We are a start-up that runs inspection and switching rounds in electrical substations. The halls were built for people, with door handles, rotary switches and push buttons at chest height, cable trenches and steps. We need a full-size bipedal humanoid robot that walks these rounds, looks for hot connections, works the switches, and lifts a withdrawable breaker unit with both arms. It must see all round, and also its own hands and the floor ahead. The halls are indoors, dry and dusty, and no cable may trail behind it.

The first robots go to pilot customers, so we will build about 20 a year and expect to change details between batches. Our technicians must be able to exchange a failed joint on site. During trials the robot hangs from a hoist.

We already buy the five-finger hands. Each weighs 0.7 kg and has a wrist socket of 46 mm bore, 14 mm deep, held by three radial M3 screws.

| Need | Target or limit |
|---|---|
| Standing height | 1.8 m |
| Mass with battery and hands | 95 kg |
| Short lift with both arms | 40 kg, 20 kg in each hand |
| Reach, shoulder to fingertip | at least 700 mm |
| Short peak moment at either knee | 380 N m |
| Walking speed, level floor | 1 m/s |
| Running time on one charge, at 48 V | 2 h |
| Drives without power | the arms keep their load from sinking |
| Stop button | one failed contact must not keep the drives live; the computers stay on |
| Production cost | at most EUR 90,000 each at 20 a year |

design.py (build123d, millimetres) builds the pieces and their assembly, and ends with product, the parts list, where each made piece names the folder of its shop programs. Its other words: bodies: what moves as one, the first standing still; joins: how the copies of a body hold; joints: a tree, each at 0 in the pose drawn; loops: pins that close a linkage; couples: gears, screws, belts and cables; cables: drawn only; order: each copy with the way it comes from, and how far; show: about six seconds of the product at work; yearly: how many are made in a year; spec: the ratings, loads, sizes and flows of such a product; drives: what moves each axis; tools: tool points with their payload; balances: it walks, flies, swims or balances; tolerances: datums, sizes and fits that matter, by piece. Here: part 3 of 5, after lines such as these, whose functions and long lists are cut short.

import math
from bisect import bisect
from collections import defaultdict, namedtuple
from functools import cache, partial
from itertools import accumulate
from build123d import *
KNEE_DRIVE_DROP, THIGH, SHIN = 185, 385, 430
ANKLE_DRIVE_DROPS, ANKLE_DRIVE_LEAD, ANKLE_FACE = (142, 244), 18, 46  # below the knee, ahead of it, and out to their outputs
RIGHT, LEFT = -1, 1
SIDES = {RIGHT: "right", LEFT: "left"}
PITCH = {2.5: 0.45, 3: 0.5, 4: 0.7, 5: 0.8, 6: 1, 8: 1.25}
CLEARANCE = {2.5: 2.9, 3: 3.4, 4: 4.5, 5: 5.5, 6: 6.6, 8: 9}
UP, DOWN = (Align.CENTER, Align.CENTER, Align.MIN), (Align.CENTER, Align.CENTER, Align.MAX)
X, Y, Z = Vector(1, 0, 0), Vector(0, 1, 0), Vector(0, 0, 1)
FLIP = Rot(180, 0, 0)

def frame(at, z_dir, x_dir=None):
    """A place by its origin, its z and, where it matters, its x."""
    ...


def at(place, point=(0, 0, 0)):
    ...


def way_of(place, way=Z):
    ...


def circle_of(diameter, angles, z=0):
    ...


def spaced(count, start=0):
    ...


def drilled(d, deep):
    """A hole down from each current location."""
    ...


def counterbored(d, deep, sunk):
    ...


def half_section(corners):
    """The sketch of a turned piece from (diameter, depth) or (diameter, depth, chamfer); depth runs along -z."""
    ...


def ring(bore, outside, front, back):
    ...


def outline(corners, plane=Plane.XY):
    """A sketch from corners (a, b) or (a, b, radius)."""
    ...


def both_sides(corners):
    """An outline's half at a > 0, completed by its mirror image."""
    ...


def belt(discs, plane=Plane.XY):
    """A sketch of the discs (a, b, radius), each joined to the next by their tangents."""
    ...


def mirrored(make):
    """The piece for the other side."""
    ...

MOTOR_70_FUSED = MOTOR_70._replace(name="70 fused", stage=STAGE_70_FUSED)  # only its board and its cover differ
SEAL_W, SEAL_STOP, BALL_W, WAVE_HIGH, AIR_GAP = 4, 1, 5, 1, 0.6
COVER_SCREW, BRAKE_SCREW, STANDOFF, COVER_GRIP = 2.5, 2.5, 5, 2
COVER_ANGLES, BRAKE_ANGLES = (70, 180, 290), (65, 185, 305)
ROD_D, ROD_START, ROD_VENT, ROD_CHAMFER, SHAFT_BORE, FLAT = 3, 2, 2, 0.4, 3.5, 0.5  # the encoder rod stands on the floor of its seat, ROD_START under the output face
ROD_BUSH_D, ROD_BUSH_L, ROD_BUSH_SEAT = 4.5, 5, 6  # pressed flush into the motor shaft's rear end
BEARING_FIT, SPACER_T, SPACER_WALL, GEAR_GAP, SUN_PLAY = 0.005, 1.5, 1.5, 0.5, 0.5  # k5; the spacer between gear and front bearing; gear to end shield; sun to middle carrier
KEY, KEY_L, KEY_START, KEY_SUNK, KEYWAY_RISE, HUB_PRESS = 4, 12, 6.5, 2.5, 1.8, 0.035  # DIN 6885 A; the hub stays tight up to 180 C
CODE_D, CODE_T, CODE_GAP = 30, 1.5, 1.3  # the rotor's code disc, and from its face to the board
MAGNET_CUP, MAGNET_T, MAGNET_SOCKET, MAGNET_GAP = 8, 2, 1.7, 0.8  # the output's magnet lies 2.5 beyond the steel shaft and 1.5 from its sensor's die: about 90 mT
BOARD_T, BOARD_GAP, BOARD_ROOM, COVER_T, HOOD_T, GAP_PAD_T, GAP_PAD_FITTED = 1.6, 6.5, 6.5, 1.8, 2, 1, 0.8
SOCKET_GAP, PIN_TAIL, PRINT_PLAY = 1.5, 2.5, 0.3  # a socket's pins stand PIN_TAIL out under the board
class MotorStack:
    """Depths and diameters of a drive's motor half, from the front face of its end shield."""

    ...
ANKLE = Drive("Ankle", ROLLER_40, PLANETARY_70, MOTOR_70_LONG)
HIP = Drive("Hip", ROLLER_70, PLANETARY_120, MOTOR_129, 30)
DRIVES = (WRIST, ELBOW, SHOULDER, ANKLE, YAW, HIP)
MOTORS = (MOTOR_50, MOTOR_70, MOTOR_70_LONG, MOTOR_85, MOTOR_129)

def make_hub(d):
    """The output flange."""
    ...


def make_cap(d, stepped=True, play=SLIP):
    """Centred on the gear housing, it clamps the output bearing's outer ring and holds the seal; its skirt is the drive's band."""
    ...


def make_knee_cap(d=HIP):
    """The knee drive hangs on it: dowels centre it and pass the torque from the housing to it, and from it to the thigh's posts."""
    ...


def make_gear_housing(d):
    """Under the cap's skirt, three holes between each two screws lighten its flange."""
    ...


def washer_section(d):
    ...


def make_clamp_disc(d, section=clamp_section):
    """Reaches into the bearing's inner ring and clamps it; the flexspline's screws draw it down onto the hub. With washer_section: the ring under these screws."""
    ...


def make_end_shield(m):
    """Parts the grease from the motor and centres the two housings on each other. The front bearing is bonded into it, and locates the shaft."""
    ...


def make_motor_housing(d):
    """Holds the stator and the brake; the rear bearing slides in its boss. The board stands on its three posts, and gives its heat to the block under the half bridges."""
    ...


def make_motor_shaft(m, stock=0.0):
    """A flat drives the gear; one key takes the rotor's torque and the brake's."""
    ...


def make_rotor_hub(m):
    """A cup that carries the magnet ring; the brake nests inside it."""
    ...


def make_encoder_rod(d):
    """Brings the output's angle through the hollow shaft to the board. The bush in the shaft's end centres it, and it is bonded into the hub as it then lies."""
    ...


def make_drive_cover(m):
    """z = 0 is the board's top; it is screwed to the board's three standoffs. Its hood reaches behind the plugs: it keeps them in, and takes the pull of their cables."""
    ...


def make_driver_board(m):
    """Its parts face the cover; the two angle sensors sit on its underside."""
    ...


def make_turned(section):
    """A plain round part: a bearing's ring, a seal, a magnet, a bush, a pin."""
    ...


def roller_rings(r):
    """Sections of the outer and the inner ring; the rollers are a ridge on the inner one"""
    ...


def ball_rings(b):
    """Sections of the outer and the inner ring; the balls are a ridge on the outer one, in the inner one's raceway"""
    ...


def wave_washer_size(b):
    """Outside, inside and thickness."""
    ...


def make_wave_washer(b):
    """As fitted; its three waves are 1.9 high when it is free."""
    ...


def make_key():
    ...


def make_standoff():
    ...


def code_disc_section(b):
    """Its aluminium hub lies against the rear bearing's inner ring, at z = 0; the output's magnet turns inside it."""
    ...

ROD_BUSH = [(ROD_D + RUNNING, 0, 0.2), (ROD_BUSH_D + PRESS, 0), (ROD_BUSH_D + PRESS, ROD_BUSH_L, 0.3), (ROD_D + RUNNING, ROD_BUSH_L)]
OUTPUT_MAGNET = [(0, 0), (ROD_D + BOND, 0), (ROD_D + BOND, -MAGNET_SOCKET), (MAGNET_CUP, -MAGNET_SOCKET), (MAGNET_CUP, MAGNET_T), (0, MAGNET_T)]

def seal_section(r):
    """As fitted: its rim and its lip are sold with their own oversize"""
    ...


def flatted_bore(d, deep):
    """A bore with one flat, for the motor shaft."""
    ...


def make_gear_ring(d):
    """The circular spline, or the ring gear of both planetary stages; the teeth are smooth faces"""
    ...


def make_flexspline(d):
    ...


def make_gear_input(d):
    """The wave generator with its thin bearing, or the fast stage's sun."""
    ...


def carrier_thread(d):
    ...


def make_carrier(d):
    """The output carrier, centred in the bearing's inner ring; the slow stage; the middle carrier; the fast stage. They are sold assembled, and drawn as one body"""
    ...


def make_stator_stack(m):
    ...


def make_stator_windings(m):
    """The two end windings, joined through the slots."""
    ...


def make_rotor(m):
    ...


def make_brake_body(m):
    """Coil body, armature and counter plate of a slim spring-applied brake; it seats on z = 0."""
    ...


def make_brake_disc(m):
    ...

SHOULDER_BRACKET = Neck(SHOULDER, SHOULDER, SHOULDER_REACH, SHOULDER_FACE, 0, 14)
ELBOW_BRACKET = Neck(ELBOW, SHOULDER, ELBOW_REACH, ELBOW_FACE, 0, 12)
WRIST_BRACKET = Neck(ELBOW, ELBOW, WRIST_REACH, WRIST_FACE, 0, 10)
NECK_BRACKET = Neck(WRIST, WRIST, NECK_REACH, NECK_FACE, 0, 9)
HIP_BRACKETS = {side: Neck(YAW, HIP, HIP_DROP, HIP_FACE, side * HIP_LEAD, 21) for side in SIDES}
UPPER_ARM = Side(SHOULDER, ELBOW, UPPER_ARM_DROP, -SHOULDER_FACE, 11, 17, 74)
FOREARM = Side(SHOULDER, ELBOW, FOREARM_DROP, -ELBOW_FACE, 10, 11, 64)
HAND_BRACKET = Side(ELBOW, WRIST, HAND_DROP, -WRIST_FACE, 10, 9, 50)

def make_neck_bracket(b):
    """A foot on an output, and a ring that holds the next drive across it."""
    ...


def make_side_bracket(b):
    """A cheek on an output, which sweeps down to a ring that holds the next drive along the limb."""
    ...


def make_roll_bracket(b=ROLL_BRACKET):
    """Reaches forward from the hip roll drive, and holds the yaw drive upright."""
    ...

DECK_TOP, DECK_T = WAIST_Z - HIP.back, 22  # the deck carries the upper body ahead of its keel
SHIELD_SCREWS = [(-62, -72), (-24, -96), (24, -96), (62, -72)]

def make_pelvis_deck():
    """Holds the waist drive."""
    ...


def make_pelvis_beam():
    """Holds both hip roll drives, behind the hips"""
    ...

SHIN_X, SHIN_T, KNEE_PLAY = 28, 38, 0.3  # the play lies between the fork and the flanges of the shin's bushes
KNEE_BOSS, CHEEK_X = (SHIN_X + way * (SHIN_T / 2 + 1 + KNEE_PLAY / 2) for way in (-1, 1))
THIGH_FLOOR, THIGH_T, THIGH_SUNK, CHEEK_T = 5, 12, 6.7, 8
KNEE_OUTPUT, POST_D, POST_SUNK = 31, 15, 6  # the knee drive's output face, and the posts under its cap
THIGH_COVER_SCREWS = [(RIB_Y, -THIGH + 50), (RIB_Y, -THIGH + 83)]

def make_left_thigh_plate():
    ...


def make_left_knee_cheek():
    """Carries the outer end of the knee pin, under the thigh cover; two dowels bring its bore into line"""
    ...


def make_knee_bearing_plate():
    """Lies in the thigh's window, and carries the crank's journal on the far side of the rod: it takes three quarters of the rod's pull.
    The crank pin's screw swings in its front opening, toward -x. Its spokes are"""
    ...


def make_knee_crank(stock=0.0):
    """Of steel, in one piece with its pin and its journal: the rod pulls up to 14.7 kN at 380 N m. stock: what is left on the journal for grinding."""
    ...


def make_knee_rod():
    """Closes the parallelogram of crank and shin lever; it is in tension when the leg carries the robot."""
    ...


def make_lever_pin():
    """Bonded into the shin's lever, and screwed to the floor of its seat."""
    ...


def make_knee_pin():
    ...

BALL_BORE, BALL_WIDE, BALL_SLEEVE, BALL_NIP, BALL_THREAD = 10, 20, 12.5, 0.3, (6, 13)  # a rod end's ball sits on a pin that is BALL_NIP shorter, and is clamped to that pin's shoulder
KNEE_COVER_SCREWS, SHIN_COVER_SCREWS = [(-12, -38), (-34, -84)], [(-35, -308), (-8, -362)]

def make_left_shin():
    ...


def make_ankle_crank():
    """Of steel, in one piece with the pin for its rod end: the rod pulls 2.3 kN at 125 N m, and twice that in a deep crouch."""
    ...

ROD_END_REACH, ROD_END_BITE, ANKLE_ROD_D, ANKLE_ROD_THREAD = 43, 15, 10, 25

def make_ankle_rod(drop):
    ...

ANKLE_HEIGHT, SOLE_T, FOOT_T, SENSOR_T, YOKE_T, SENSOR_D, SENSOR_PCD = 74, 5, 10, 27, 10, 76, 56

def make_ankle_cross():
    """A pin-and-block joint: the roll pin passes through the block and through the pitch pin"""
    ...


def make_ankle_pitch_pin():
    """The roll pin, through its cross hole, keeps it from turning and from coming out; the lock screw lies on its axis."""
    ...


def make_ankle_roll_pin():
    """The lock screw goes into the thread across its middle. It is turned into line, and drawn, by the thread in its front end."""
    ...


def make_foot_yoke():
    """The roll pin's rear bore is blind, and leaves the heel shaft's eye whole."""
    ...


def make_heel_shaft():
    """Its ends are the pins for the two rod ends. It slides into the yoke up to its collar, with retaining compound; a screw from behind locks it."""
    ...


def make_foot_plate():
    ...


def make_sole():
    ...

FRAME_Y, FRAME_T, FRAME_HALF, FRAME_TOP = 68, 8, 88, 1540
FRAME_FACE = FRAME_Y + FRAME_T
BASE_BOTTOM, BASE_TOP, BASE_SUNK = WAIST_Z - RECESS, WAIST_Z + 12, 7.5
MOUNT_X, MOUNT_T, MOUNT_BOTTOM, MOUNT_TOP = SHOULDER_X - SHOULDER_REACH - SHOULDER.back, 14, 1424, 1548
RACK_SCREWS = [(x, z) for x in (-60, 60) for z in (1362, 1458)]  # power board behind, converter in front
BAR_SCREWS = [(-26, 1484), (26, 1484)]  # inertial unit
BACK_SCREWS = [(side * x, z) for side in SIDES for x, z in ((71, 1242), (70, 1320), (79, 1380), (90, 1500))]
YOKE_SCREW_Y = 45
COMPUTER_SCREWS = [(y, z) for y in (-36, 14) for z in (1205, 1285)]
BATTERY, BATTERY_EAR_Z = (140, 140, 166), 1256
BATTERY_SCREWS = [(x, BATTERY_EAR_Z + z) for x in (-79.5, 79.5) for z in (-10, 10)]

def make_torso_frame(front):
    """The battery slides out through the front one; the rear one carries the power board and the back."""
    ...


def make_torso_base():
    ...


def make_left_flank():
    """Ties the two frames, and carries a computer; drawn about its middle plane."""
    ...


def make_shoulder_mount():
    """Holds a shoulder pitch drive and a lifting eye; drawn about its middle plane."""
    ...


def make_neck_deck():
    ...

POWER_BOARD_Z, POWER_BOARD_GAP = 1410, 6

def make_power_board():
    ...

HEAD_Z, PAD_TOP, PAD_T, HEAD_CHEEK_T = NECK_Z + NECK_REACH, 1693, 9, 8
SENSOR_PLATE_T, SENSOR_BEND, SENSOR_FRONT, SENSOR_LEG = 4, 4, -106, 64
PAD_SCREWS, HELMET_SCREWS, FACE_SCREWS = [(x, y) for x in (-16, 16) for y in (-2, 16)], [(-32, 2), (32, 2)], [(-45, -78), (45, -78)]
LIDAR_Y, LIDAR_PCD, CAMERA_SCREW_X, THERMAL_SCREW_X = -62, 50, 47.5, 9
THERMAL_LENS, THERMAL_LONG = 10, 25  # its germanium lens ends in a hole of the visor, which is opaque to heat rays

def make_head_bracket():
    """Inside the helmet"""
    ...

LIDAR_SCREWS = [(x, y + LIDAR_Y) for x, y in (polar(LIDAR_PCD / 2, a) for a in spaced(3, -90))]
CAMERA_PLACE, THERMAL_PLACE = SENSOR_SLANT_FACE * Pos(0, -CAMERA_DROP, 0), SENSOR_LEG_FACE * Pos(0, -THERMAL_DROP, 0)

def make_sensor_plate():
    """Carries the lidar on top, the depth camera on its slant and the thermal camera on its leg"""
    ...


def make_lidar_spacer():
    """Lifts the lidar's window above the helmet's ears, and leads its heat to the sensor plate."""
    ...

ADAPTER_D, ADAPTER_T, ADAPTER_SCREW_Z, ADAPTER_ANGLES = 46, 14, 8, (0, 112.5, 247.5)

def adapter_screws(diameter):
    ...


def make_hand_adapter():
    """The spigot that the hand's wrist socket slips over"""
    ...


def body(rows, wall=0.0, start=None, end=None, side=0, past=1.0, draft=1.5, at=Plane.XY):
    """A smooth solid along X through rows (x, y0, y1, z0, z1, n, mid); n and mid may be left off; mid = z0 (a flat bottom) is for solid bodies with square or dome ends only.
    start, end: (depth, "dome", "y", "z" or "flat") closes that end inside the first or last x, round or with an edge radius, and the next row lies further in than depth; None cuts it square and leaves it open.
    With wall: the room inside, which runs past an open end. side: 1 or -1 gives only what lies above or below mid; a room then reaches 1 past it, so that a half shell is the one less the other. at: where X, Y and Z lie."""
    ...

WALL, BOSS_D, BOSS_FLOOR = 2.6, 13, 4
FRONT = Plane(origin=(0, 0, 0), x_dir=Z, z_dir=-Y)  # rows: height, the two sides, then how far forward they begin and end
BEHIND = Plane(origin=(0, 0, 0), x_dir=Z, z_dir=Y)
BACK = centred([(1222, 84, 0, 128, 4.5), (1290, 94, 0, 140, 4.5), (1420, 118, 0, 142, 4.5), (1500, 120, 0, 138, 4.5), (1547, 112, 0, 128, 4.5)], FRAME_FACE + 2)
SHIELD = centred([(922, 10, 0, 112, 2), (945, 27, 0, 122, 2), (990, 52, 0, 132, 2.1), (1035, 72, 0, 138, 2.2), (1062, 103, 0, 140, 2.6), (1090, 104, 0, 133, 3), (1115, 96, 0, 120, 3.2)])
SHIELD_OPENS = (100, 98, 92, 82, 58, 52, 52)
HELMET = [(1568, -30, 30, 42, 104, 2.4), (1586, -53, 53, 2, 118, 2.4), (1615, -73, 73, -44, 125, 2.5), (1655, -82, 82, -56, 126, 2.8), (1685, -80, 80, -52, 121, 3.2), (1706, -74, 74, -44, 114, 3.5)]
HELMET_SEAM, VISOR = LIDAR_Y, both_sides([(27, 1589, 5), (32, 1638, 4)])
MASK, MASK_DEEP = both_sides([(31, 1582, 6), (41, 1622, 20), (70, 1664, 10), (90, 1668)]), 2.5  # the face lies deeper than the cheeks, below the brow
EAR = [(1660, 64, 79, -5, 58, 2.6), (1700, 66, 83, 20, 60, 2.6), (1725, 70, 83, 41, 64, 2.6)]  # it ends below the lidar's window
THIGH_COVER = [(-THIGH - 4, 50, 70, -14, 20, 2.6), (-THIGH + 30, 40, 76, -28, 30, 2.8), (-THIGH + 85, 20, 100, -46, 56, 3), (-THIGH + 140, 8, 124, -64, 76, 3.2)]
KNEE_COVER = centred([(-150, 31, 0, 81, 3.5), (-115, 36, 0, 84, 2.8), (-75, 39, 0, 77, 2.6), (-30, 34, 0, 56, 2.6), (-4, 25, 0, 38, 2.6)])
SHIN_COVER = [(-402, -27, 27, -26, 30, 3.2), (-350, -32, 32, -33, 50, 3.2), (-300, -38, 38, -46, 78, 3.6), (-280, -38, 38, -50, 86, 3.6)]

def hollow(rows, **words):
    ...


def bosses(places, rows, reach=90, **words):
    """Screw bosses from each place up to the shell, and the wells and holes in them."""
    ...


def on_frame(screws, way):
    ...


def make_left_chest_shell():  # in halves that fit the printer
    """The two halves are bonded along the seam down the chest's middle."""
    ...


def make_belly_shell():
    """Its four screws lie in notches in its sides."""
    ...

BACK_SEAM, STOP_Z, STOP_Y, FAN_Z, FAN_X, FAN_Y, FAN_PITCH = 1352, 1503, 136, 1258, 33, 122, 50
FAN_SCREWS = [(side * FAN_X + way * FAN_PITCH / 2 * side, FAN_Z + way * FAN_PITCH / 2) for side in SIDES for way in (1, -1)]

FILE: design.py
@cache
def back_whole():
    """Back shell and fan cowl before they are parted."""
    words = dict(side=1, at=BEHIND, end=(7, "flat"))
    posts, wells = bosses(on_frame(BACK_SCREWS, 1), [(*r[:6], FRAME_FACE - 1) for r in BACK], **words)
    with BuildPart() as pads:
        with Locations(frame((0, STOP_Y - 3, STOP_Z), Y)):
            Cylinder(24, 9, align=UP)
        with Locations(*[frame((x, FAN_Y, z), Y) for x, z in FAN_SCREWS]):
            Cylinder(5, 25, align=UP)
        add(body(BACK, WALL / 2, draft=0, **words), mode=Mode.INTERSECT)
    with BuildPart() as shell:
        add(hollow(BACK, **words))
        add(posts)
        add(pads.part)
        add(wells, mode=Mode.SUBTRACT)
        with Locations(frame((0, STOP_Y + 10, STOP_Z), Y)):
            drilled(44, 10)
            drilled(22.3, 20)
        with Locations(frame((0, STOP_Y - 3, STOP_Z), Y)):
            drilled(34, 12)  # room for its nut
        with Locations(*[frame((x, FAN_Y, z), -Y) for x, z in FAN_SCREWS]):
            drilled(4, 7.5)
        with BuildSketch(Plane.XZ.offset(-FAN_Y)):
            with Locations((-FAN_X, FAN_Z), (FAN_X, FAN_Z)):
                with GridLocations(1, 7.5, 1, 5):
                    SlotOverall(46, 4)
        extrude(amount=-30, mode=Mode.SUBTRACT)
    return shell.part


def make_back_shell():
    """Covers the power board and carries the stop button"""
    with BuildPart() as shell:
        add(back_whole())
        split(bisect_by=Plane.XY.offset(BACK_SEAM + 0.2))
    return shell.part


LOOM_XS, LOOM_Y, GROMMET_D = (-40, 0, 40), 96, 28  # where the looms of legs and waist leave; a plug passes the hole


def make_fan_cowl():
    """Under the back shell; it carries the two fans, and a rail for three grommets"""
    with BuildPart() as rail:
        with Locations((0, LOOM_Y, BACK[0][0])):
            Box(2 * BACK[0][2] - WALL, GROMMET_D + 7, WALL, align=UP)
        with Locations(*[(x, LOOM_Y, BACK[0][0] + WALL) for x in LOOM_XS]):
            drilled(GROMMET_D, WALL)
    with BuildPart() as cowl:
        add(back_whole())
        add(rail.part)
        split(bisect_by=Plane.XY.offset(BACK_SEAM - 0.2), keep=Keep.BOTTOM)
    return cowl.part


YOKE_T_SHELL, COLLAR_D, COLLAR_TOP = 3, 102, 1586


def make_shoulder_yoke():
    """The top of the torso, with the collar."""
    with BuildPart() as yoke:
        extrude(outline(both_sides([(MOUNT_X, -FRAME_FACE, 2), (MOUNT_X, -60, 3), (MOUNT_X + 12, -50, 8), (MOUNT_X + 12, 60, 15), (112, 100, 25)]), Plane.XY.offset(MOUNT_TOP)), YOKE_T_SHELL, dir=Z)
        chamfer(yoke.faces().sort_by(Axis.Z)[-1].edges(), 1.5)
        revolve(half_section([(COLLAR_D - 5, -COLLAR_TOP), (COLLAR_D, -COLLAR_TOP), (COLLAR_D + 4, -MOUNT_TOP - 12), (COLLAR_D + 18, -MOUNT_TOP - 2), (COLLAR_D - 1, -MOUNT_TOP - 2)]), Axis.Z)
        with Locations((0, 0, MOUNT_TOP + 6)):
            drilled(COLLAR_D - 3, 6)
        for side in SIDES:
            with Locations((side * (MOUNT_X - MOUNT_T / 2), 0, MOUNT_TOP + YOKE_T_SHELL)):
                drilled(22, YOKE_T_SHELL)
                with Locations((0, -YOKE_SCREW_Y), (0, YOKE_SCREW_Y)):
                    drilled(CLEARANCE[4], YOKE_T_SHELL)
    return yoke.part


def make_pelvis_shield():
    rows = [(*r, mid) for r, mid in zip(SHIELD, SHIELD_OPENS)]
    words = dict(side=1, at=FRONT)
    with BuildPart() as shelf:  # lies on the deck
        with Locations((0, -100, DECK_TOP)):
            Box(220, 100, BOSS_FLOOR, align=UP)
        add(body(rows, WALL / 2, draft=0, **words), mode=Mode.INTERSECT)
        with Locations((0, 0, DECK_TOP + BOSS_FLOOR)):
            drilled(2 * HIP.radius + 4, BOSS_FLOOR)
    with BuildPart() as shield:
        add(hollow(rows, **words))
        add(shelf.part)
        with Locations(*[(x, y, DECK_TOP + BOSS_FLOOR) for x, y in SHIELD_SCREWS]):
            drilled(CLEARANCE[4], BOSS_FLOOR)
    return shield.part


def helmet_skin(wall=0.0):
    return body(HELMET, wall, end=(7, "flat"), draft=0, at=FRONT)


@cache
def helmet_whole():
    """Helmet and face before they are parted."""
    top = PAD_TOP + SENSOR_PLATE_T
    with BuildPart() as whole:
        add(helmet_skin() - helmet_skin(WALL))
        with Locations(*[(x, y, top) for x, y in HELMET_SCREWS + FACE_SCREWS]):
            Cylinder(BOSS_D / 2, 7.5, align=UP)
        with Locations(*[(x, y, top + 12) for x, y in HELMET_SCREWS + FACE_SCREWS]):
            counterbored(4, 12, 12 - BOSS_FLOOR)
        with Locations((0, LIDAR_Y, top + 12)):
            drilled(75, 12)
        extrude(outline([(-74, 1555), (-64, 1590), (0, 1610), (70, 1644), (70, 1555)], Plane.YZ), 100, both=True, mode=Mode.SUBTRACT)  # room for the neck
    return whole.part


def make_helmet():
    with BuildPart() as helmet:
        add(helmet_whole())
        split(bisect_by=Plane.XZ.offset(-HELMET_SEAM - 0.2), keep=Keep.BOTTOM)
        with BuildPart(mode=Mode.PRIVATE) as ear:
            add(body(EAR, draft=0, at=FRONT))
            add(helmet_skin(WALL / 2), mode=Mode.SUBTRACT)
        add([ear.part, mirror(ear.part, Plane.YZ, mode=Mode.PRIVATE)])
        with BuildSketch(Plane.YZ):  # the slanted slots in its cheeks
            with Locations((-28, 1626)):
                SlotOverall(54, 11, rotation=30)
        extrude(amount=100, both=True, mode=Mode.SUBTRACT)
    return helmet.part


def make_face_shell():
    with BuildPart() as lining:
        with BuildSketch(Plane.XZ.offset(4 - HELMET_SEAM)):
            add(outline(MASK))
            offset(amount=WALL)
        extrude(amount=70)
        add(helmet_skin(WALL / 2), mode=Mode.INTERSECT)
        add(helmet_skin(MASK_DEEP + 2), mode=Mode.SUBTRACT)
    with BuildPart() as mask:
        extrude(outline(MASK, Plane.XZ.offset(4 + WALL - HELMET_SEAM)), 70, dir=-Y)
        add(helmet_skin(MASK_DEEP - 0.3), mode=Mode.SUBTRACT)
    with BuildPart() as face:
        add(helmet_whole())
        split(bisect_by=Plane.XZ.offset(-HELMET_SEAM + 0.2), keep=Keep.TOP)
        add(lining.part)
        add(mask.part, mode=Mode.SUBTRACT)
        extrude(outline(VISOR, Plane.XZ.offset(80)), 60, dir=-Y, mode=Mode.SUBTRACT)
        with BuildSketch(Plane.XZ.offset(-SENSOR_FRONT - 14)):
            with Locations((0, at(CAMERA_PLACE, (0, 0, CAMERA[2] / 2 + 1.5))[2])):
                RectangleRounded(CAMERA[0] + 2, CAMERA[1] + 7, 10)
        extrude(amount=50, mode=Mode.SUBTRACT)
    return face.part


def make_visor():
    """Bonded into the face's window; the thermal camera's lens comes through it."""
    with BuildPart() as visor:
        with BuildSketch(Plane.XZ.offset(80)):
            add(outline(VISOR))
            offset(amount=-0.1)
        extrude(amount=60)
        add(helmet_skin(MASK_DEEP - 1), mode=Mode.INTERSECT)
        add(helmet_skin(MASK_DEEP + 1.6), mode=Mode.SUBTRACT)
        with Locations(THERMAL_PLACE * Pos(0, 0, 2 * THERMAL_LONG)):
            drilled(THERMAL_LENS + 1, 2 * THERMAL_LONG)
    return visor.part


def make_left_thigh_cover():
    """From the knee drive down to the knee, with a collar round the drive."""
    rows = [(z, -x1, -x0, *rest) for z, x0, x1, *rest in THIGH_COVER]
    posts, wells = bosses([frame((CHEEK_X + CHEEK_T, y, z), X) for y, z in THIGH_COVER_SCREWS], rows, at=FRONT)
    axis = frame((KNEE_OUTPUT + HIP.length, 0, -KNEE_DRIVE_DROP), X)
    with BuildPart() as cover:
        add(hollow(rows, at=FRONT))
        extrude(outline([(0, -THIGH - 10), (CHEEK_X + CHEEK_T + 1, -THIGH - 10), (CHEEK_X + CHEEK_T + 1, -THIGH + 45), (CHEEK_X + 1, -THIGH + 66), (34, -THIGH + 100), (34, -THIGH + 150), (0, -THIGH + 150)],
                        Plane.XZ), 100, both=True, mode=Mode.SUBTRACT)
        with Locations(axis * Pos(0, 0, -11)):
            Cylinder(HIP.can / 2 + 5, 24, align=DOWN)
        with Locations(axis):
            drilled(HIP.can + 2, HIP.length)
        with Locations(axis * Pos(0, 0, HIP.back - HIP.length + 1.5)):
            drilled(2 * HIP.radius + 3, HIP.length)
        add(posts)
        add(wells, mode=Mode.SUBTRACT)
    return cover.part


def shin_bosses(screws, rows):
    return bosses([frame((way * SHIN_T / 2, y, z), way * X) for way in (1, -1) for y, z in screws], rows, at=FRONT)


def make_knee_cover():
    rows = [(z, a, b, -40, front, n, 0) for z, a, b, _, front, n in KNEE_COVER]
    posts, wells = shin_bosses(KNEE_COVER_SCREWS, rows)
    with BuildPart() as cover:
        add(hollow(rows, at=FRONT))
        extrude(outline([(60, 10), (-24, 10), (-24, -14), (0, -28), (0, -90), (-40, -90), (-40, -170), (60, -170)], Plane.YZ), 60, both=True, mode=Mode.SUBTRACT)
        with Locations(frame((60, -ANKLE_DRIVE_LEAD, -ANKLE_DRIVE_DROPS[0]), X)):
            drilled(2 * ANKLE.radius + 4, 120)
        add(posts)
        add(wells, mode=Mode.SUBTRACT)
        with Locations(frame((SHIN_T / 2 + 0.4, -ANKLE_DRIVE_LEAD, -ANKLE_DRIVE_DROPS[0]), X)):
            drilled(112, SHIN_T + 0.8)
    return cover.part


def make_shin_cover():
    posts, wells = shin_bosses(SHIN_COVER_SCREWS, SHIN_COVER)
    with BuildPart() as cover:
        add(hollow(SHIN_COVER, at=FRONT))
        with Locations((0, 0, -SHIN)):  # open behind, to slip over the shin
            Box(SHIN_T + 1, 70, 200, align=(Align.CENTER, Align.MIN, Align.MIN), mode=Mode.SUBTRACT)
        with Locations(frame((60, -ANKLE_DRIVE_LEAD, -ANKLE_DRIVE_DROPS[1]), X)):
            drilled(2 * ANKLE.radius + 4, 120)
        with Locations((0, -ANKLE_DRIVE_LEAD, -ANKLE_DRIVE_DROPS[1] - ANKLE.radius - 2)):
            Box(120, 90, 30, align=(Align.CENTER, Align.MIN, Align.MIN), mode=Mode.SUBTRACT)
        add(posts)
        add(wells, mode=Mode.SUBTRACT)
    return cover.part


# ---- Bought units, by their outsides ----
def make_block(size, holes=(), radius=4):
    """A box on z = 0; holes: (place, diameter, depth)."""
    with BuildPart() as block:
        with BuildSketch():
            RectangleRounded(size[0], size[1], radius)
        extrude(amount=size[2])
        for place, d, deep in holes:
            with Locations(place):
                drilled(d, deep)
    return block.part


def threads_of(holes):
    return [{"male": False, "d": d, "pitch": PITCH[d], "from": at(place), "to": at(place, (0, 0, -deep))} for place, d, deep in holes if d in PITCH]


COMPUTER, COMPUTER_Y, COMPUTER_Z = (90, 110, 72), -11, 1245
COMPUTER_HOLES = [(Pos(y - COMPUTER_Y, z - COMPUTER_Z, 0) * FLIP, 4, 9) for y, z in COMPUTER_SCREWS]
CONVERTER_HOLES = [(Pos(x, z - POWER_BOARD_Z, 4), CLEARANCE[4], 4) for x, z in RACK_SCREWS]
BAR_HOLES = [(Pos(x, 0, 4), CLEARANCE[4], 4) for x, _ in BAR_SCREWS]
SENSOR_HOLES = [(p, 5, 10) for p in circle_of(SENSOR_PCD, spaced(4, 45), SENSOR_T)] + [(p * FLIP, 5, 10) for p in circle_of(SENSOR_PCD, spaced(4, 45))]
LIDAR_D, LIDAR_BASE, LIDAR_WINDOW, LIDAR_LID = 73, 21, 52, 8
LIDAR_HOLES = [(Pos(x, y - LIDAR_Y, 0) * FLIP, 3, 8) for x, y in LIDAR_SCREWS]
CAMERA = (124, 29, 23)
CAMERA_HOLES = [(Pos(side * CAMERA_SCREW_X, 0, 0) * FLIP, 4, 7) for side in SIDES]
THERMAL_HOLES = [(Pos(side * THERMAL_SCREW_X, 0, 0) * FLIP, 3, 6) for side in SIDES]


SIGNAL, MAIN = (6, 9, 6, 13), (15, 20, 10, 22)  # round plugs: nose and body across, nose and body long


def bus_nose(bus):
    """Two corners are cut off: the key."""
    w, h = bus.wide / 2 - 1, bus.high / 2 - 0.8
    return outline([(-w, -h), (w - 1.2, -h), (w, 1.2 - h), (w, h - 1.2), (w - 1.2, h), (-w, h)])


def make_bus_socket(bus):
    """Its mouth lies on z = 0 and faces +z; it lies on the board with its -y side."""
    with BuildPart() as socket:
        Box(bus.wide, bus.high, bus.deep, align=DOWN)
        extrude(bus_nose(bus), bus.deep - 3, dir=-Z, mode=Mode.SUBTRACT)
        with Locations(*[frame((across, -bus.high / 2, along), -Y) for along, across in bus.pins]):  # the two power pins; the bus pins are left off
            Cylinder((bus.hole - 0.3) / 2, BOARD_T + PIN_TAIL, align=UP)
    return socket.part


def make_bus_plug(bus):
    with BuildPart() as plug:
        add(make_block((bus.wide, bus.high, bus.plug), radius=1.5))
        extrude(bus_nose(bus), bus.deep - 3.5, dir=-Z)
    return plug.part


def make_round_socket(size):
    """Its mouth lies on z = 0; the flat in it is the key."""
    with BuildPart() as socket:
        Cylinder(size[1] / 2, size[2] + 2, align=DOWN)
        extrude(flatted_bore(size[0], size[2]), size[2], mode=Mode.SUBTRACT)
    return socket.part


def make_round_plug(size):
    with BuildPart() as plug:
        revolve(half_section([(0, 0), (size[1], 0), (size[1], -size[3], 2), (0, -size[3])]), Axis.Z)
        extrude(flatted_bore(size[0], size[2] - 0.5), size[2] - 0.5)
    return plug.part


BATTERY_EAR, BATTERY_PORT = 4.5, frame((0, -25, BASE_TOP + BATTERY[2]), Z, X)


def make_battery():
    """In the robot's coordinates. A drawer with two ears; its socket on top, its main switch and charging socket behind"""
    wide, deep, high = BATTERY
    front, rear = Plane.XZ.offset(FRAME_FACE), deep - FRAME_FACE
    with BuildPart() as pack:
        with BuildSketch(front):
            with Locations((0, BASE_TOP + high / 2)):
                RectangleRounded(wide, high, 9)
        extrude(amount=-deep)
        with BuildSketch(front):
            with Locations((0, BATTERY_EAR_Z)):
                RectangleRounded(2 * FRAME_HALF - 4, 36, 4)
        extrude(amount=BATTERY_EAR)
        with Locations(*[frame((x, -FRAME_FACE, z), Y) for x, z in BATTERY_SCREWS]):
            drilled(CLEARANCE[5], BATTERY_EAR)
        for port in (BATTERY_PORT, frame((20, rear, BASE_TOP + 24), Y, X)):
            extrude(port * flatted_bore(MAIN[0], MAIN[2]), MAIN[2], dir=way_of(port), mode=Mode.SUBTRACT)
        with Locations((-20, rear, BASE_TOP + 24)):
            Box(15, 6, 21)
    return pack.part


def computer_ports(side):
    """Five sockets in the face that looks up."""
    return [frame((x, side * COMPUTER[1] / 2, 28), side * Y, X) for x in (-30, -15, 0, 15, 30)]


def make_computer(side):
    with BuildPart() as case:
        add(make_block(COMPUTER, COMPUTER_HOLES, 8))
        for port in computer_ports(side):
            extrude(port * flatted_bore(SIGNAL[0], SIGNAL[2]), SIGNAL[2], dir=side * Y, mode=Mode.SUBTRACT)
        with Locations((0, 0, COMPUTER[2])):
            with GridLocations(8, 1, 9, 1):
                Box(4, COMPUTER[1], 10, align=DOWN, mode=Mode.SUBTRACT)  # cooling fins
    return case.part


def make_flanged(flange, case, holes):
    """A module on a foot 4 thick."""
    with BuildPart() as module:
        add(make_block((*flange, 4), holes))
        add(make_block(case))
    return module.part


def make_round_unit(section, holes):
    with BuildPart() as unit:
        revolve(half_section(section), Axis.Z)
        for place, d, deep in holes:
            with Locations(place):
                drilled(d, deep)
    return unit.part


def make_camera_glass():
    with BuildPart() as glass:
        add(make_block((CAMERA[0] - 1, CAMERA[1] - 2, 3), [(Pos(x, 0, 3), 11, 1) for x in (-47.5, -12, 14, 47.5)], 9.5))  # lenses and projector
    return glass.part


def make_thermal_camera():
    with BuildPart() as camera:
        add(make_block((24, 24, 9), THERMAL_HOLES, 2))
        Cylinder(THERMAL_LENS / 2, THERMAL_LONG, align=UP)
        with Locations((0, 0, THERMAL_LONG)):
            drilled(THERMAL_LENS - 2, 0.6)
    return camera.part


def make_eye_bolt():
    """DIN 580 M8."""
    with BuildPart() as bolt:
        revolve(half_section([(0, 13), (8, 13, 0.7), (8, 0), (20, 0), (20, -2.7), (5, -6), (0, -6)]), Axis.Z)
        with Locations(Location((0, 0, 18), (90, 0, 0))):
            Torus(14, 3.9)
    return bolt.part


def make_stop_body():
    with BuildPart() as switch:
        revolve(half_section([(0, -11), (29.5, -11, 1), (29.5, 0), (22, 0), (22, 16), (0, 16)]), Axis.Z)
        with Locations((0, 0, -16)):
            Box(14, 16, 31, align=DOWN)  # two contact blocks
    return switch.part


def make_nut(d, flats, thick):
    with BuildPart() as nut:
        with BuildSketch():
            RegularPolygon(flats / 2, 6, major_radius=False)
            Circle(d / 2, mode=Mode.SUBTRACT)
        extrude(amount=thick)
    return nut.part


def make_fan():
    """60 x 60 x 15; frame and impeller as one"""
    with BuildPart() as fan:
        add(make_block((60, 60, 15), [(Pos(x * FAN_PITCH / 2, y * FAN_PITCH / 2, 15), 3.6, 15) for x in (1, -1) for y in (1, -1)] + [(Pos(0, 0, 15), 57, 15)]))
        Cylinder(14.5, 14, align=UP)
        with PolarLocations(21.5, 3):
            Box(16, 4, 2.4, align=UP)
        with Locations(*[Rot(0, 0, a) * Pos(20, 0, 8.5) * Rot(40, 0, 0) for a in spaced(7)]):
            Box(14, 13, 1)
    return fan.part


def bush_section(bore, wall, length, flange):
    """A flanged composite bush; the flange lies above z = 0."""
    return [(bore, -wall), (flange, -wall), (flange, 0), (bore + 2 * wall, 0), (bore + 2 * wall, length - wall, 0.3), (bore, length - wall)]


def pin_section(d, length):
    return [(0, 0), (d, 0, 0.1 * d), (d, length, 0.1 * d), (0, length)]


ROD_END_BALL, ROD_END_EYE, ROD_END_T, ROD_END_SHANK, ROD_END_THREAD = 22, 29, 9, 15, 18

def make_rod_end_body():
    """The eye lies about z; the shank points to +x."""
    with BuildPart() as end:
        Cylinder(ROD_END_EYE / 2, ROD_END_T)
        with Locations(frame((ROD_END_REACH, 0, 0), X)):
            Cylinder(ROD_END_SHANK / 2, ROD_END_THREAD + 3, align=DOWN)
        with Locations((ROD_END_BALL / 2, 0, 0)):
            Box(ROD_END_EYE / 2, ROD_END_SHANK - 1, ROD_END_T, align=(Align.MIN, Align.CENTER, Align.CENTER))
        with Locations(frame((ROD_END_REACH, 0, 0), X)):
            drilled(ANKLE_ROD_D, ROD_END_THREAD)
        Sphere(ROD_END_BALL / 2 + 0.03, mode=Mode.SUBTRACT)
    return end.part


def make_rod_end_ball():
    with BuildPart() as ball:
        Sphere(ROD_END_BALL / 2)
        Cylinder(BALL_SLEEVE / 2, BALL_WIDE)
        Cylinder(BALL_BORE / 2, ROD_END_BALL, mode=Mode.SUBTRACT)
    return ball.part


KNUCKLE_Z, FINGER_W, FINGER_PITCH, KNUCKLE_PIN, TONGUE, FORK = 104, 16, 19.5, 4, 7.6, 9
FINGERS = {"index": 1.5, "middle": 0.5, "ring": -0.5, "little": -1.5}
FINGER_LINKS, THUMB_LINKS, THUMB_AT = (36, 36), (16, 25, 22), (24, 25, 46)  # from joint to joint; the thumb's first link swings it across the palm
FINGER_RANGES, THUMB_RANGES = ((0, 90), (0, 100)), ((0, 90), (0, 70), (0, 90))
HAND_POSES = {RIGHT: {"index": (5, 10), "middle": (5, 10), "ring": (5, 10), "little": (5, 10), "thumb": (90, 0, 5)},
              LEFT: {"index": (0, 5), "middle": (10, 15), "ring": (15, 20), "little": (20, 25), "thumb": (5, 10, 10)}}


def make_palm(side):
    """On the wrist's output face; the fingers point along z and close toward +y. The drives lie inside it."""
    x, y, z = THUMB_AT
    with BuildPart() as palm:
        with BuildSketch(Plane.XY.offset(ADAPTER_T + 2)):
            Circle(27)
        with BuildSketch(Plane.XY.offset(50)):
            RectangleRounded(72, 28, 11)
        with BuildSketch(Plane.XY.offset(KNUCKLE_Z - 9)):
            RectangleRounded(82, 22, 7)
        loft(ruled=True)
        revolve(half_section([(ADAPTER_D, 0), (54, 0), (54, -ADAPTER_T - 2), (0, -ADAPTER_T - 2), (0, -ADAPTER_T), (ADAPTER_D, -ADAPTER_T)]), Axis.Z)
        with Locations(*adapter_screws(54)):
            counterbored(3, 4.5, 1)
        with Locations(*[(k * FINGER_PITCH, 0, KNUCKLE_Z - 3) for k in range(-2, 3)]):
            Box(FINGER_PITCH - FINGER_W - 0.4, 9, 15)
        with Locations(frame((0, 0, KNUCKLE_Z), X)):
            Cylinder(KNUCKLE_PIN / 2, 4 * FINGER_PITCH)
        with Locations((side * x, y - 6, z - FINGER_W / 2 - 1.7), (side * x, y - 6, z + FINGER_W / 2 + 1.7)):
            Box(10, 21, 3)
        with Locations((side * x, y, z)):
            Cylinder(KNUCKLE_PIN / 2, FINGER_W + 2)
    return palm.part


def make_phalanx(length, forked, last):
    """It turns about z, points along x and closes toward +y. Its root is an eye, or a fork with a pin; it ends in a tongue, or in the fingertip."""
    with BuildPart() as link:
        extrude(belt([(0, 0, 7), (length, 0, 6 if last else 7)], Plane.XY.offset(-FINGER_W / 2)), FINGER_W, dir=Z)
        if last:
            fillet([edge for edge in link.edges().filter_by(Axis.Z, reverse=True)], 2)
        else:
            with Locations(*[(length, 0, way * (TONGUE + FINGER_W) / 2) for way in (1, -1)]):
                Box(2 * FORK, 2 * FORK, FINGER_W, mode=Mode.SUBTRACT)
            with Locations((length, 0, FINGER_W / 2)):
                drilled(KNUCKLE_PIN + 0.06, FINGER_W)
        if forked:
            Box(2 * FORK, 2 * FORK, TONGUE + 0.4, mode=Mode.SUBTRACT)
        Cylinder(KNUCKLE_PIN / 2 + 0.03 * (not forked), FINGER_W, mode=Mode.ADD if forked else Mode.SUBTRACT)
    return link.part


def make_thumb_base():
    """It swings about z; the thumb bends on its tongue, about y."""
    with BuildPart() as base:
        Cylinder(7, FINGER_W)
        extrude(belt([(0, 0, 7), (THUMB_LINKS[0], 0, 7)], Plane.XZ), TONGUE / 2, both=True)
        Cylinder(KNUCKLE_PIN / 2 + 0.03, FINGER_W, mode=Mode.SUBTRACT)
        with Locations(frame((THUMB_LINKS[0], TONGUE / 2, 0), Y)):
            drilled(KNUCKLE_PIN + 0.06, TONGUE)
    return base.part


# ---- The pieces: name -> (function, entry in the product) ----
PIECES = {}
GREY, BLACK, SLATE, STEEL = "#b9b8b0 anodised aluminium", "#1d1d1f anodised aluminium", "#5c6075 paint", "bright steel"
AL7075, AL6061, ALLOY = "aluminium 7075-T6", "aluminium 6061-T6", "alloy steel 42CrMo4"  # the steel comes quenched and tempered


def made(name, make, material, finish, like=None):
    """like: the piece whose shape it has, in another finish."""
    PIECES[name] = make, {"folder": (like or name).lower().replace(" ", "_"), "material": material, "finish": finish}


def bought(name, make, sold_as, material=None, finish=None, grams=None, holes=(), threads=()):
    entry = {"bought": sold_as, "material": material, "finish": finish, "grams": grams, "threads": [*threads_of(holes), *threads]}
    PIECES[name] = make, {key: value for key, value in entry.items() if value}


def handed(name, make, material, finish):
    made(f"Left {name}", make, material, finish)
    made(f"Right {name}", partial(mirrored, make), material, finish)


def list_drive_pieces():
    for d in DRIVES:
        n, g, r = f"{d.name} drive", d.gear, d.roller
        made(f"{n} hub", partial(make_hub, d), AL7075, GREY)
        made(f"{n} cap", partial(make_cap, d), AL7075, GREY)
        made(f"{n} black cap", partial(make_cap, d), AL7075, BLACK, f"{n} cap")
        made(f"{n} gear housing", partial(make_gear_housing, d), AL7075, GREY)
        made(f"{n} black gear housing", partial(make_gear_housing, d), AL7075, BLACK, f"{n} gear housing")
        made(f"{n} motor housing", partial(make_motor_housing, d), AL7075, GREY)
        made(f"{n} black motor housing", partial(make_motor_housing, d), AL7075, BLACK, f"{n} motor housing")
        made(f"{n} encoder rod", partial(make_encoder_rod, d), "stainless steel 304", STEEL)
        if d.wave:
            unit = f"strain wave reducer, cup component set {g.size}, {g.ratio} to 1, {g.rated} N m, peak {g.peak} N m"
            made(f"{n} clamp disc", partial(make_clamp_disc, d), AL7075, GREY)
            made(f"{n} washer ring", partial(make_clamp_disc, d, washer_section), "stainless steel 304", STEEL)
            bought(f"{n} circular spline", partial(make_gear_ring, d), unit, "cast iron", "grey steel", g.grams[0])
            bought(f"{n} flexspline", partial(make_flexspline, d), unit, "alloy steel", STEEL, g.grams[1])
            bought(f"{n} wave generator", partial(make_gear_input, d), unit, "bearing steel", STEEL, g.grams[2])
        else:
            unit = f"planetary reducer, two-stage component set {g.od}, {d.ratio} to 1, {g.rated} N m, peak {g.peak} N m"
            bought(f"{n} ring gear", partial(make_gear_ring, d), unit, "alloy steel", "grey steel", g.grams[0])
            bought(f"{n} planet carrier", partial(make_carrier, d), unit, "alloy steel", STEEL, g.grams[1],
                   [(p, r.screw, carrier_thread(d)) for p in circle_of(r.pcd, (*d.output_angles, 180), -d.spigot)])
            bought(f"{n} sun gear", partial(make_gear_input, d), unit, "alloy steel", STEEL, g.grams[2])
        for part, section, grams in zip(("outer", "inner"), roller_rings(r), r.grams):
            bought(f"Crossed roller {r.bore} {part} ring", partial(make_turned, section), f"crossed roller bearing {r.bore} x {r.od} x {r.width}, split outer ring", "bearing steel", "ground steel", grams)
        bought(f"Lip seal {r.hub}", partial(make_turned, seal_section(r)), f"radial shaft seal {r.hub} x {r.seal} x {SEAL_W}", "rubber NBR", "black rubber", r.hub // 12)
        bought(f"Dowel {r.dowel}", partial(make_turned, [(a, b - 2 * r.dowel, *c) for a, b, *c in pin_section(r.dowel, 2 * r.dowel)]), f"ISO2338 {r.dowel}x{2 * r.dowel}")

    made("Knee drive cap", make_knee_cap, AL7075, GREY)

    for m in MOTORS:
        n, size, b, s = f"Motor {m.name}", f"Motor {m.od}", m.ball, MotorStack(m)  # the long and the short motor 70 share what doesn't depend on the stack
        unit = f"frameless torque motor {m.od} x {m.stack}, bore {m.bore}, {m.torque} N m, peak {m.peak} N m, 48 V {m.amps} A"
        made(f"{n} shaft", partial(make_motor_shaft, m), ALLOY, "blackened steel")
        made(f"{n} rotor hub", partial(make_rotor_hub, m), AL7075, GREY)
        bought(f"{n} stator stack", partial(make_stator_stack, m), unit, "laminated silicon steel", "steel", m.grams[0])
        bought(f"{n} windings", partial(make_stator_windings, m), unit, "copper, potted", "copper", m.grams[1])
        bought(f"{n} rotor", partial(make_rotor, m), unit, "steel ring with neodymium magnets", "nickel", m.grams[2])
        if m.brake:
            unit = f"spring-applied brake, slim, {m.brake.torque} N m, 48 V 5 W, {m.brake.od} x {m.brake.length}"
            bought(f"{n} brake body", partial(make_brake_body, m), unit, "mild steel S235", "zinc steel", m.brake.grams[0], [(p * FLIP, BRAKE_SCREW, 6) for p in circle_of(m.brake.od - 6, BRAKE_ANGLES)])
            bought(f"{n} brake disc", partial(make_brake_disc, m), unit, "steel hub, disc with linings", "black linings", m.brake.grams[1])
        if n != size:
            continue
        made(f"{n} end shield", partial(make_end_shield, m), AL7075, GREY)
        made(f"{n} cover", partial(make_drive_cover, m), "PA12", "black plastic")
        made(f"{n} grey cover", partial(make_drive_cover, m), "PA12", "#b9b8b0 paint", f"{n} cover")
        made(f"{n} driver board", partial(make_driver_board, m), "FR4", "green")
        bought(f"{n} gap pad", partial(make_block, (*s.pad, GAP_PAD_T), (), 3), "thermal gap pad {:g} x {:g} x 1, 3 W/mK, one side adhesive".format(*s.pad), "silicone rubber", "grey rubber", round(s.pad[0] * s.pad[1] / 350, 1))
        bought(f"{n} encoder ring", partial(make_turned, code_disc_section(b)), f"magnetic nonius code disc {CODE_D} mm, 32 pole pairs, on an aluminium hub, bore {b.bore}", "aluminium with bonded ferrite", "black", 3)
        bought(f"Wave washer {b.od}", partial(make_wave_washer, b), "wave spring washer for a bearing, {:g} x {:g} x {:g}, free height 1.9, 25 N".format(*wave_washer_size(b)), "spring steel", "blackened steel", round(b.od ** 2 / 2300, 2))
        for part, section in zip(("outer", "inner"), ball_rings(b)):
            bought(f"Bearing {b.name} {part} ring", partial(make_turned, section), f"BEARING {b.name}")
        bought(f"Bearing spacer {b.bore}", partial(make_turned, ring(b.bore + 0.1, b.bore + 2 * SPACER_WALL, 0, SPACER_T)),
               f"ground spacer for a bearing's inner ring, {b.bore} x {b.bore + 2 * SPACER_WALL:g} x {SPACER_T}", "steel C45", STEEL, round(0.055 * (b.bore + SPACER_WALL), 1))
    made("Motor 70 fused driver board", partial(make_driver_board, MOTOR_70_FUSED), "FR4", "green")
    made("Motor 70 fused cover", partial(make_drive_cover, MOTOR_70_FUSED), "PA12", "black plastic")
    made("Motor 70 fused slate cover", partial(make_drive_cover, MOTOR_70_FUSED), "PA12", SLATE, "Motor 70 fused cover")
    bought("Encoder rod bush", partial(make_turned, ROD_BUSH), f"polymer sleeve bush, dry running, {ROD_D} x {ROD_BUSH_D} x {ROD_BUSH_L}", "pom", "yellow plastic", 0.1)
    bought("Output encoder magnet", partial(make_turned, OUTPUT_MAGNET), f"encoder magnet 6 x {MAGNET_T}, diametral, in an aluminium cup for a {ROD_D} mm shaft", "neodymium in aluminium", "nickel", 0.7)
    bought("Rotor key", make_key, f"parallel key DIN6885 A {KEY} x {KEY} x {KEY_L}, steel C45", "steel C45", STEEL, 1.4)
    bought("Board standoff", make_standoff, "male-female hexagon standoff M2.5 x 5 + 6, 5 across flats, brass", "brass", "brass", 1, [(Pos(0, 0, STANDOFF), COVER_SCREW, 3.5)],
           [{"male": True, "d": COVER_SCREW, "pitch": PITCH[COVER_SCREW], "from": [0, 0, 0], "to": [0, 0, -6]}])


def list_links():
    for name, bracket in (("Shoulder bracket", SHOULDER_BRACKET), ("Elbow bracket", ELBOW_BRACKET), ("Wrist bracket", WRIST_BRACKET), ("Neck bracket", NECK_BRACKET),
                          ("Left hip bracket", HIP_BRACKETS[LEFT]), ("Right hip bracket", HIP_BRACKETS[RIGHT])):
        made(name, partial(make_neck_bracket, bracket), AL7075, GREY)
    for name, bracket in (("Upper arm", UPPER_ARM), ("Forearm", FOREARM), ("Hand bracket", HAND_BRACKET)):
        made(name, partial(make_side_bracket, bracket), AL7075, GREY)
    made("Hip roll bracket", make_roll_bracket, AL7075, BLACK)
    made("Pelvis deck", make_pelvis_deck, AL7075, BLACK)
    made("Pelvis beam", make_pelvis_beam, AL7075, BLACK)
    handed("thigh plate", make_left_thigh_plate, AL7075, GREY)
    handed("knee cheek", make_left_knee_cheek, AL7075, GREY)
    handed("shin", make_left_shin, AL7075, GREY)
    made("Knee crank", make_knee_crank, ALLOY, "blackened steel")
    made("Knee rod", make_knee_rod, AL7075, GREY)
    made("Knee bearing plate", make_knee_bearing_plate, AL7075, BLACK)
    made("Lever pin", make_lever_pin, ALLOY, "blackened steel")
    made("Knee pin", make_knee_pin, ALLOY, "blackened steel")
    made("Ankle crank", make_ankle_crank, ALLOY, "zinc steel")
    made("Long ankle rod", partial(make_ankle_rod, ANKLE_DRIVE_DROPS[0]), "stainless steel 304", STEEL)
    made("Short ankle rod", partial(make_ankle_rod, ANKLE_DRIVE_DROPS[1]), "stainless steel 304", STEEL)
    made("Ankle cross", make_ankle_cross, AL7075, GREY)
    made("Ankle pitch pin", make_ankle_pitch_pin, ALLOY, "blackened steel")
    made("Ankle roll pin", make_ankle_roll_pin, ALLOY, "blackened steel")
    made("Foot yoke", make_foot_yoke, AL7075, GREY)
    made("Heel shaft", make_heel_shaft, ALLOY, "zinc steel")
    made("Foot plate", make_foot_plate, AL6061, GREY)
    made("Sole", make_sole, "rubber NR", "#4a4542 rubber")
    made("Front frame", partial(make_torso_frame, True), AL7075, GREY)
    made("Rear frame", partial(make_torso_frame, False), AL6061, BLACK)
    made("Torso base", make_torso_base, AL7075, GREY)
    handed("flank", make_left_flank, AL6061, GREY)
    made("Shoulder mount", make_shoulder_mount, AL6061, GREY)
    made("Neck deck", make_neck_deck, AL6061, GREY)
    made("Power board", make_power_board, "FR4", "green")
    made("Head bracket", make_head_bracket, AL6061, GREY)
    made("Sensor plate", make_sensor_plate, "aluminium 5052-H32", BLACK)
    made("Lidar spacer", make_lidar_spacer, AL6061, GREY)
    made("Hand adapter", make_hand_adapter, AL7075, GREY)
    for name, make in (("Belly shell", make_belly_shell), ("Back shell", make_back_shell), ("Fan cowl", make_fan_cowl), ("Shoulder yoke", make_shoulder_yoke),
                       ("Pelvis shield", make_pelvis_shield), ("Helmet", make_helmet), ("Face shell", make_face_shell), ("Knee cover", make_knee_cover), ("Shin cover", make_shin_cover)):
        made(name, make, "PA12", SLATE)
    handed("chest shell", make_left_chest_shell, "PA12", SLATE)
    handed("thigh cover", make_left_thigh_cover, "PA12", SLATE)
    made("Visor", make_visor, "resin", "#1f9096 plastic")
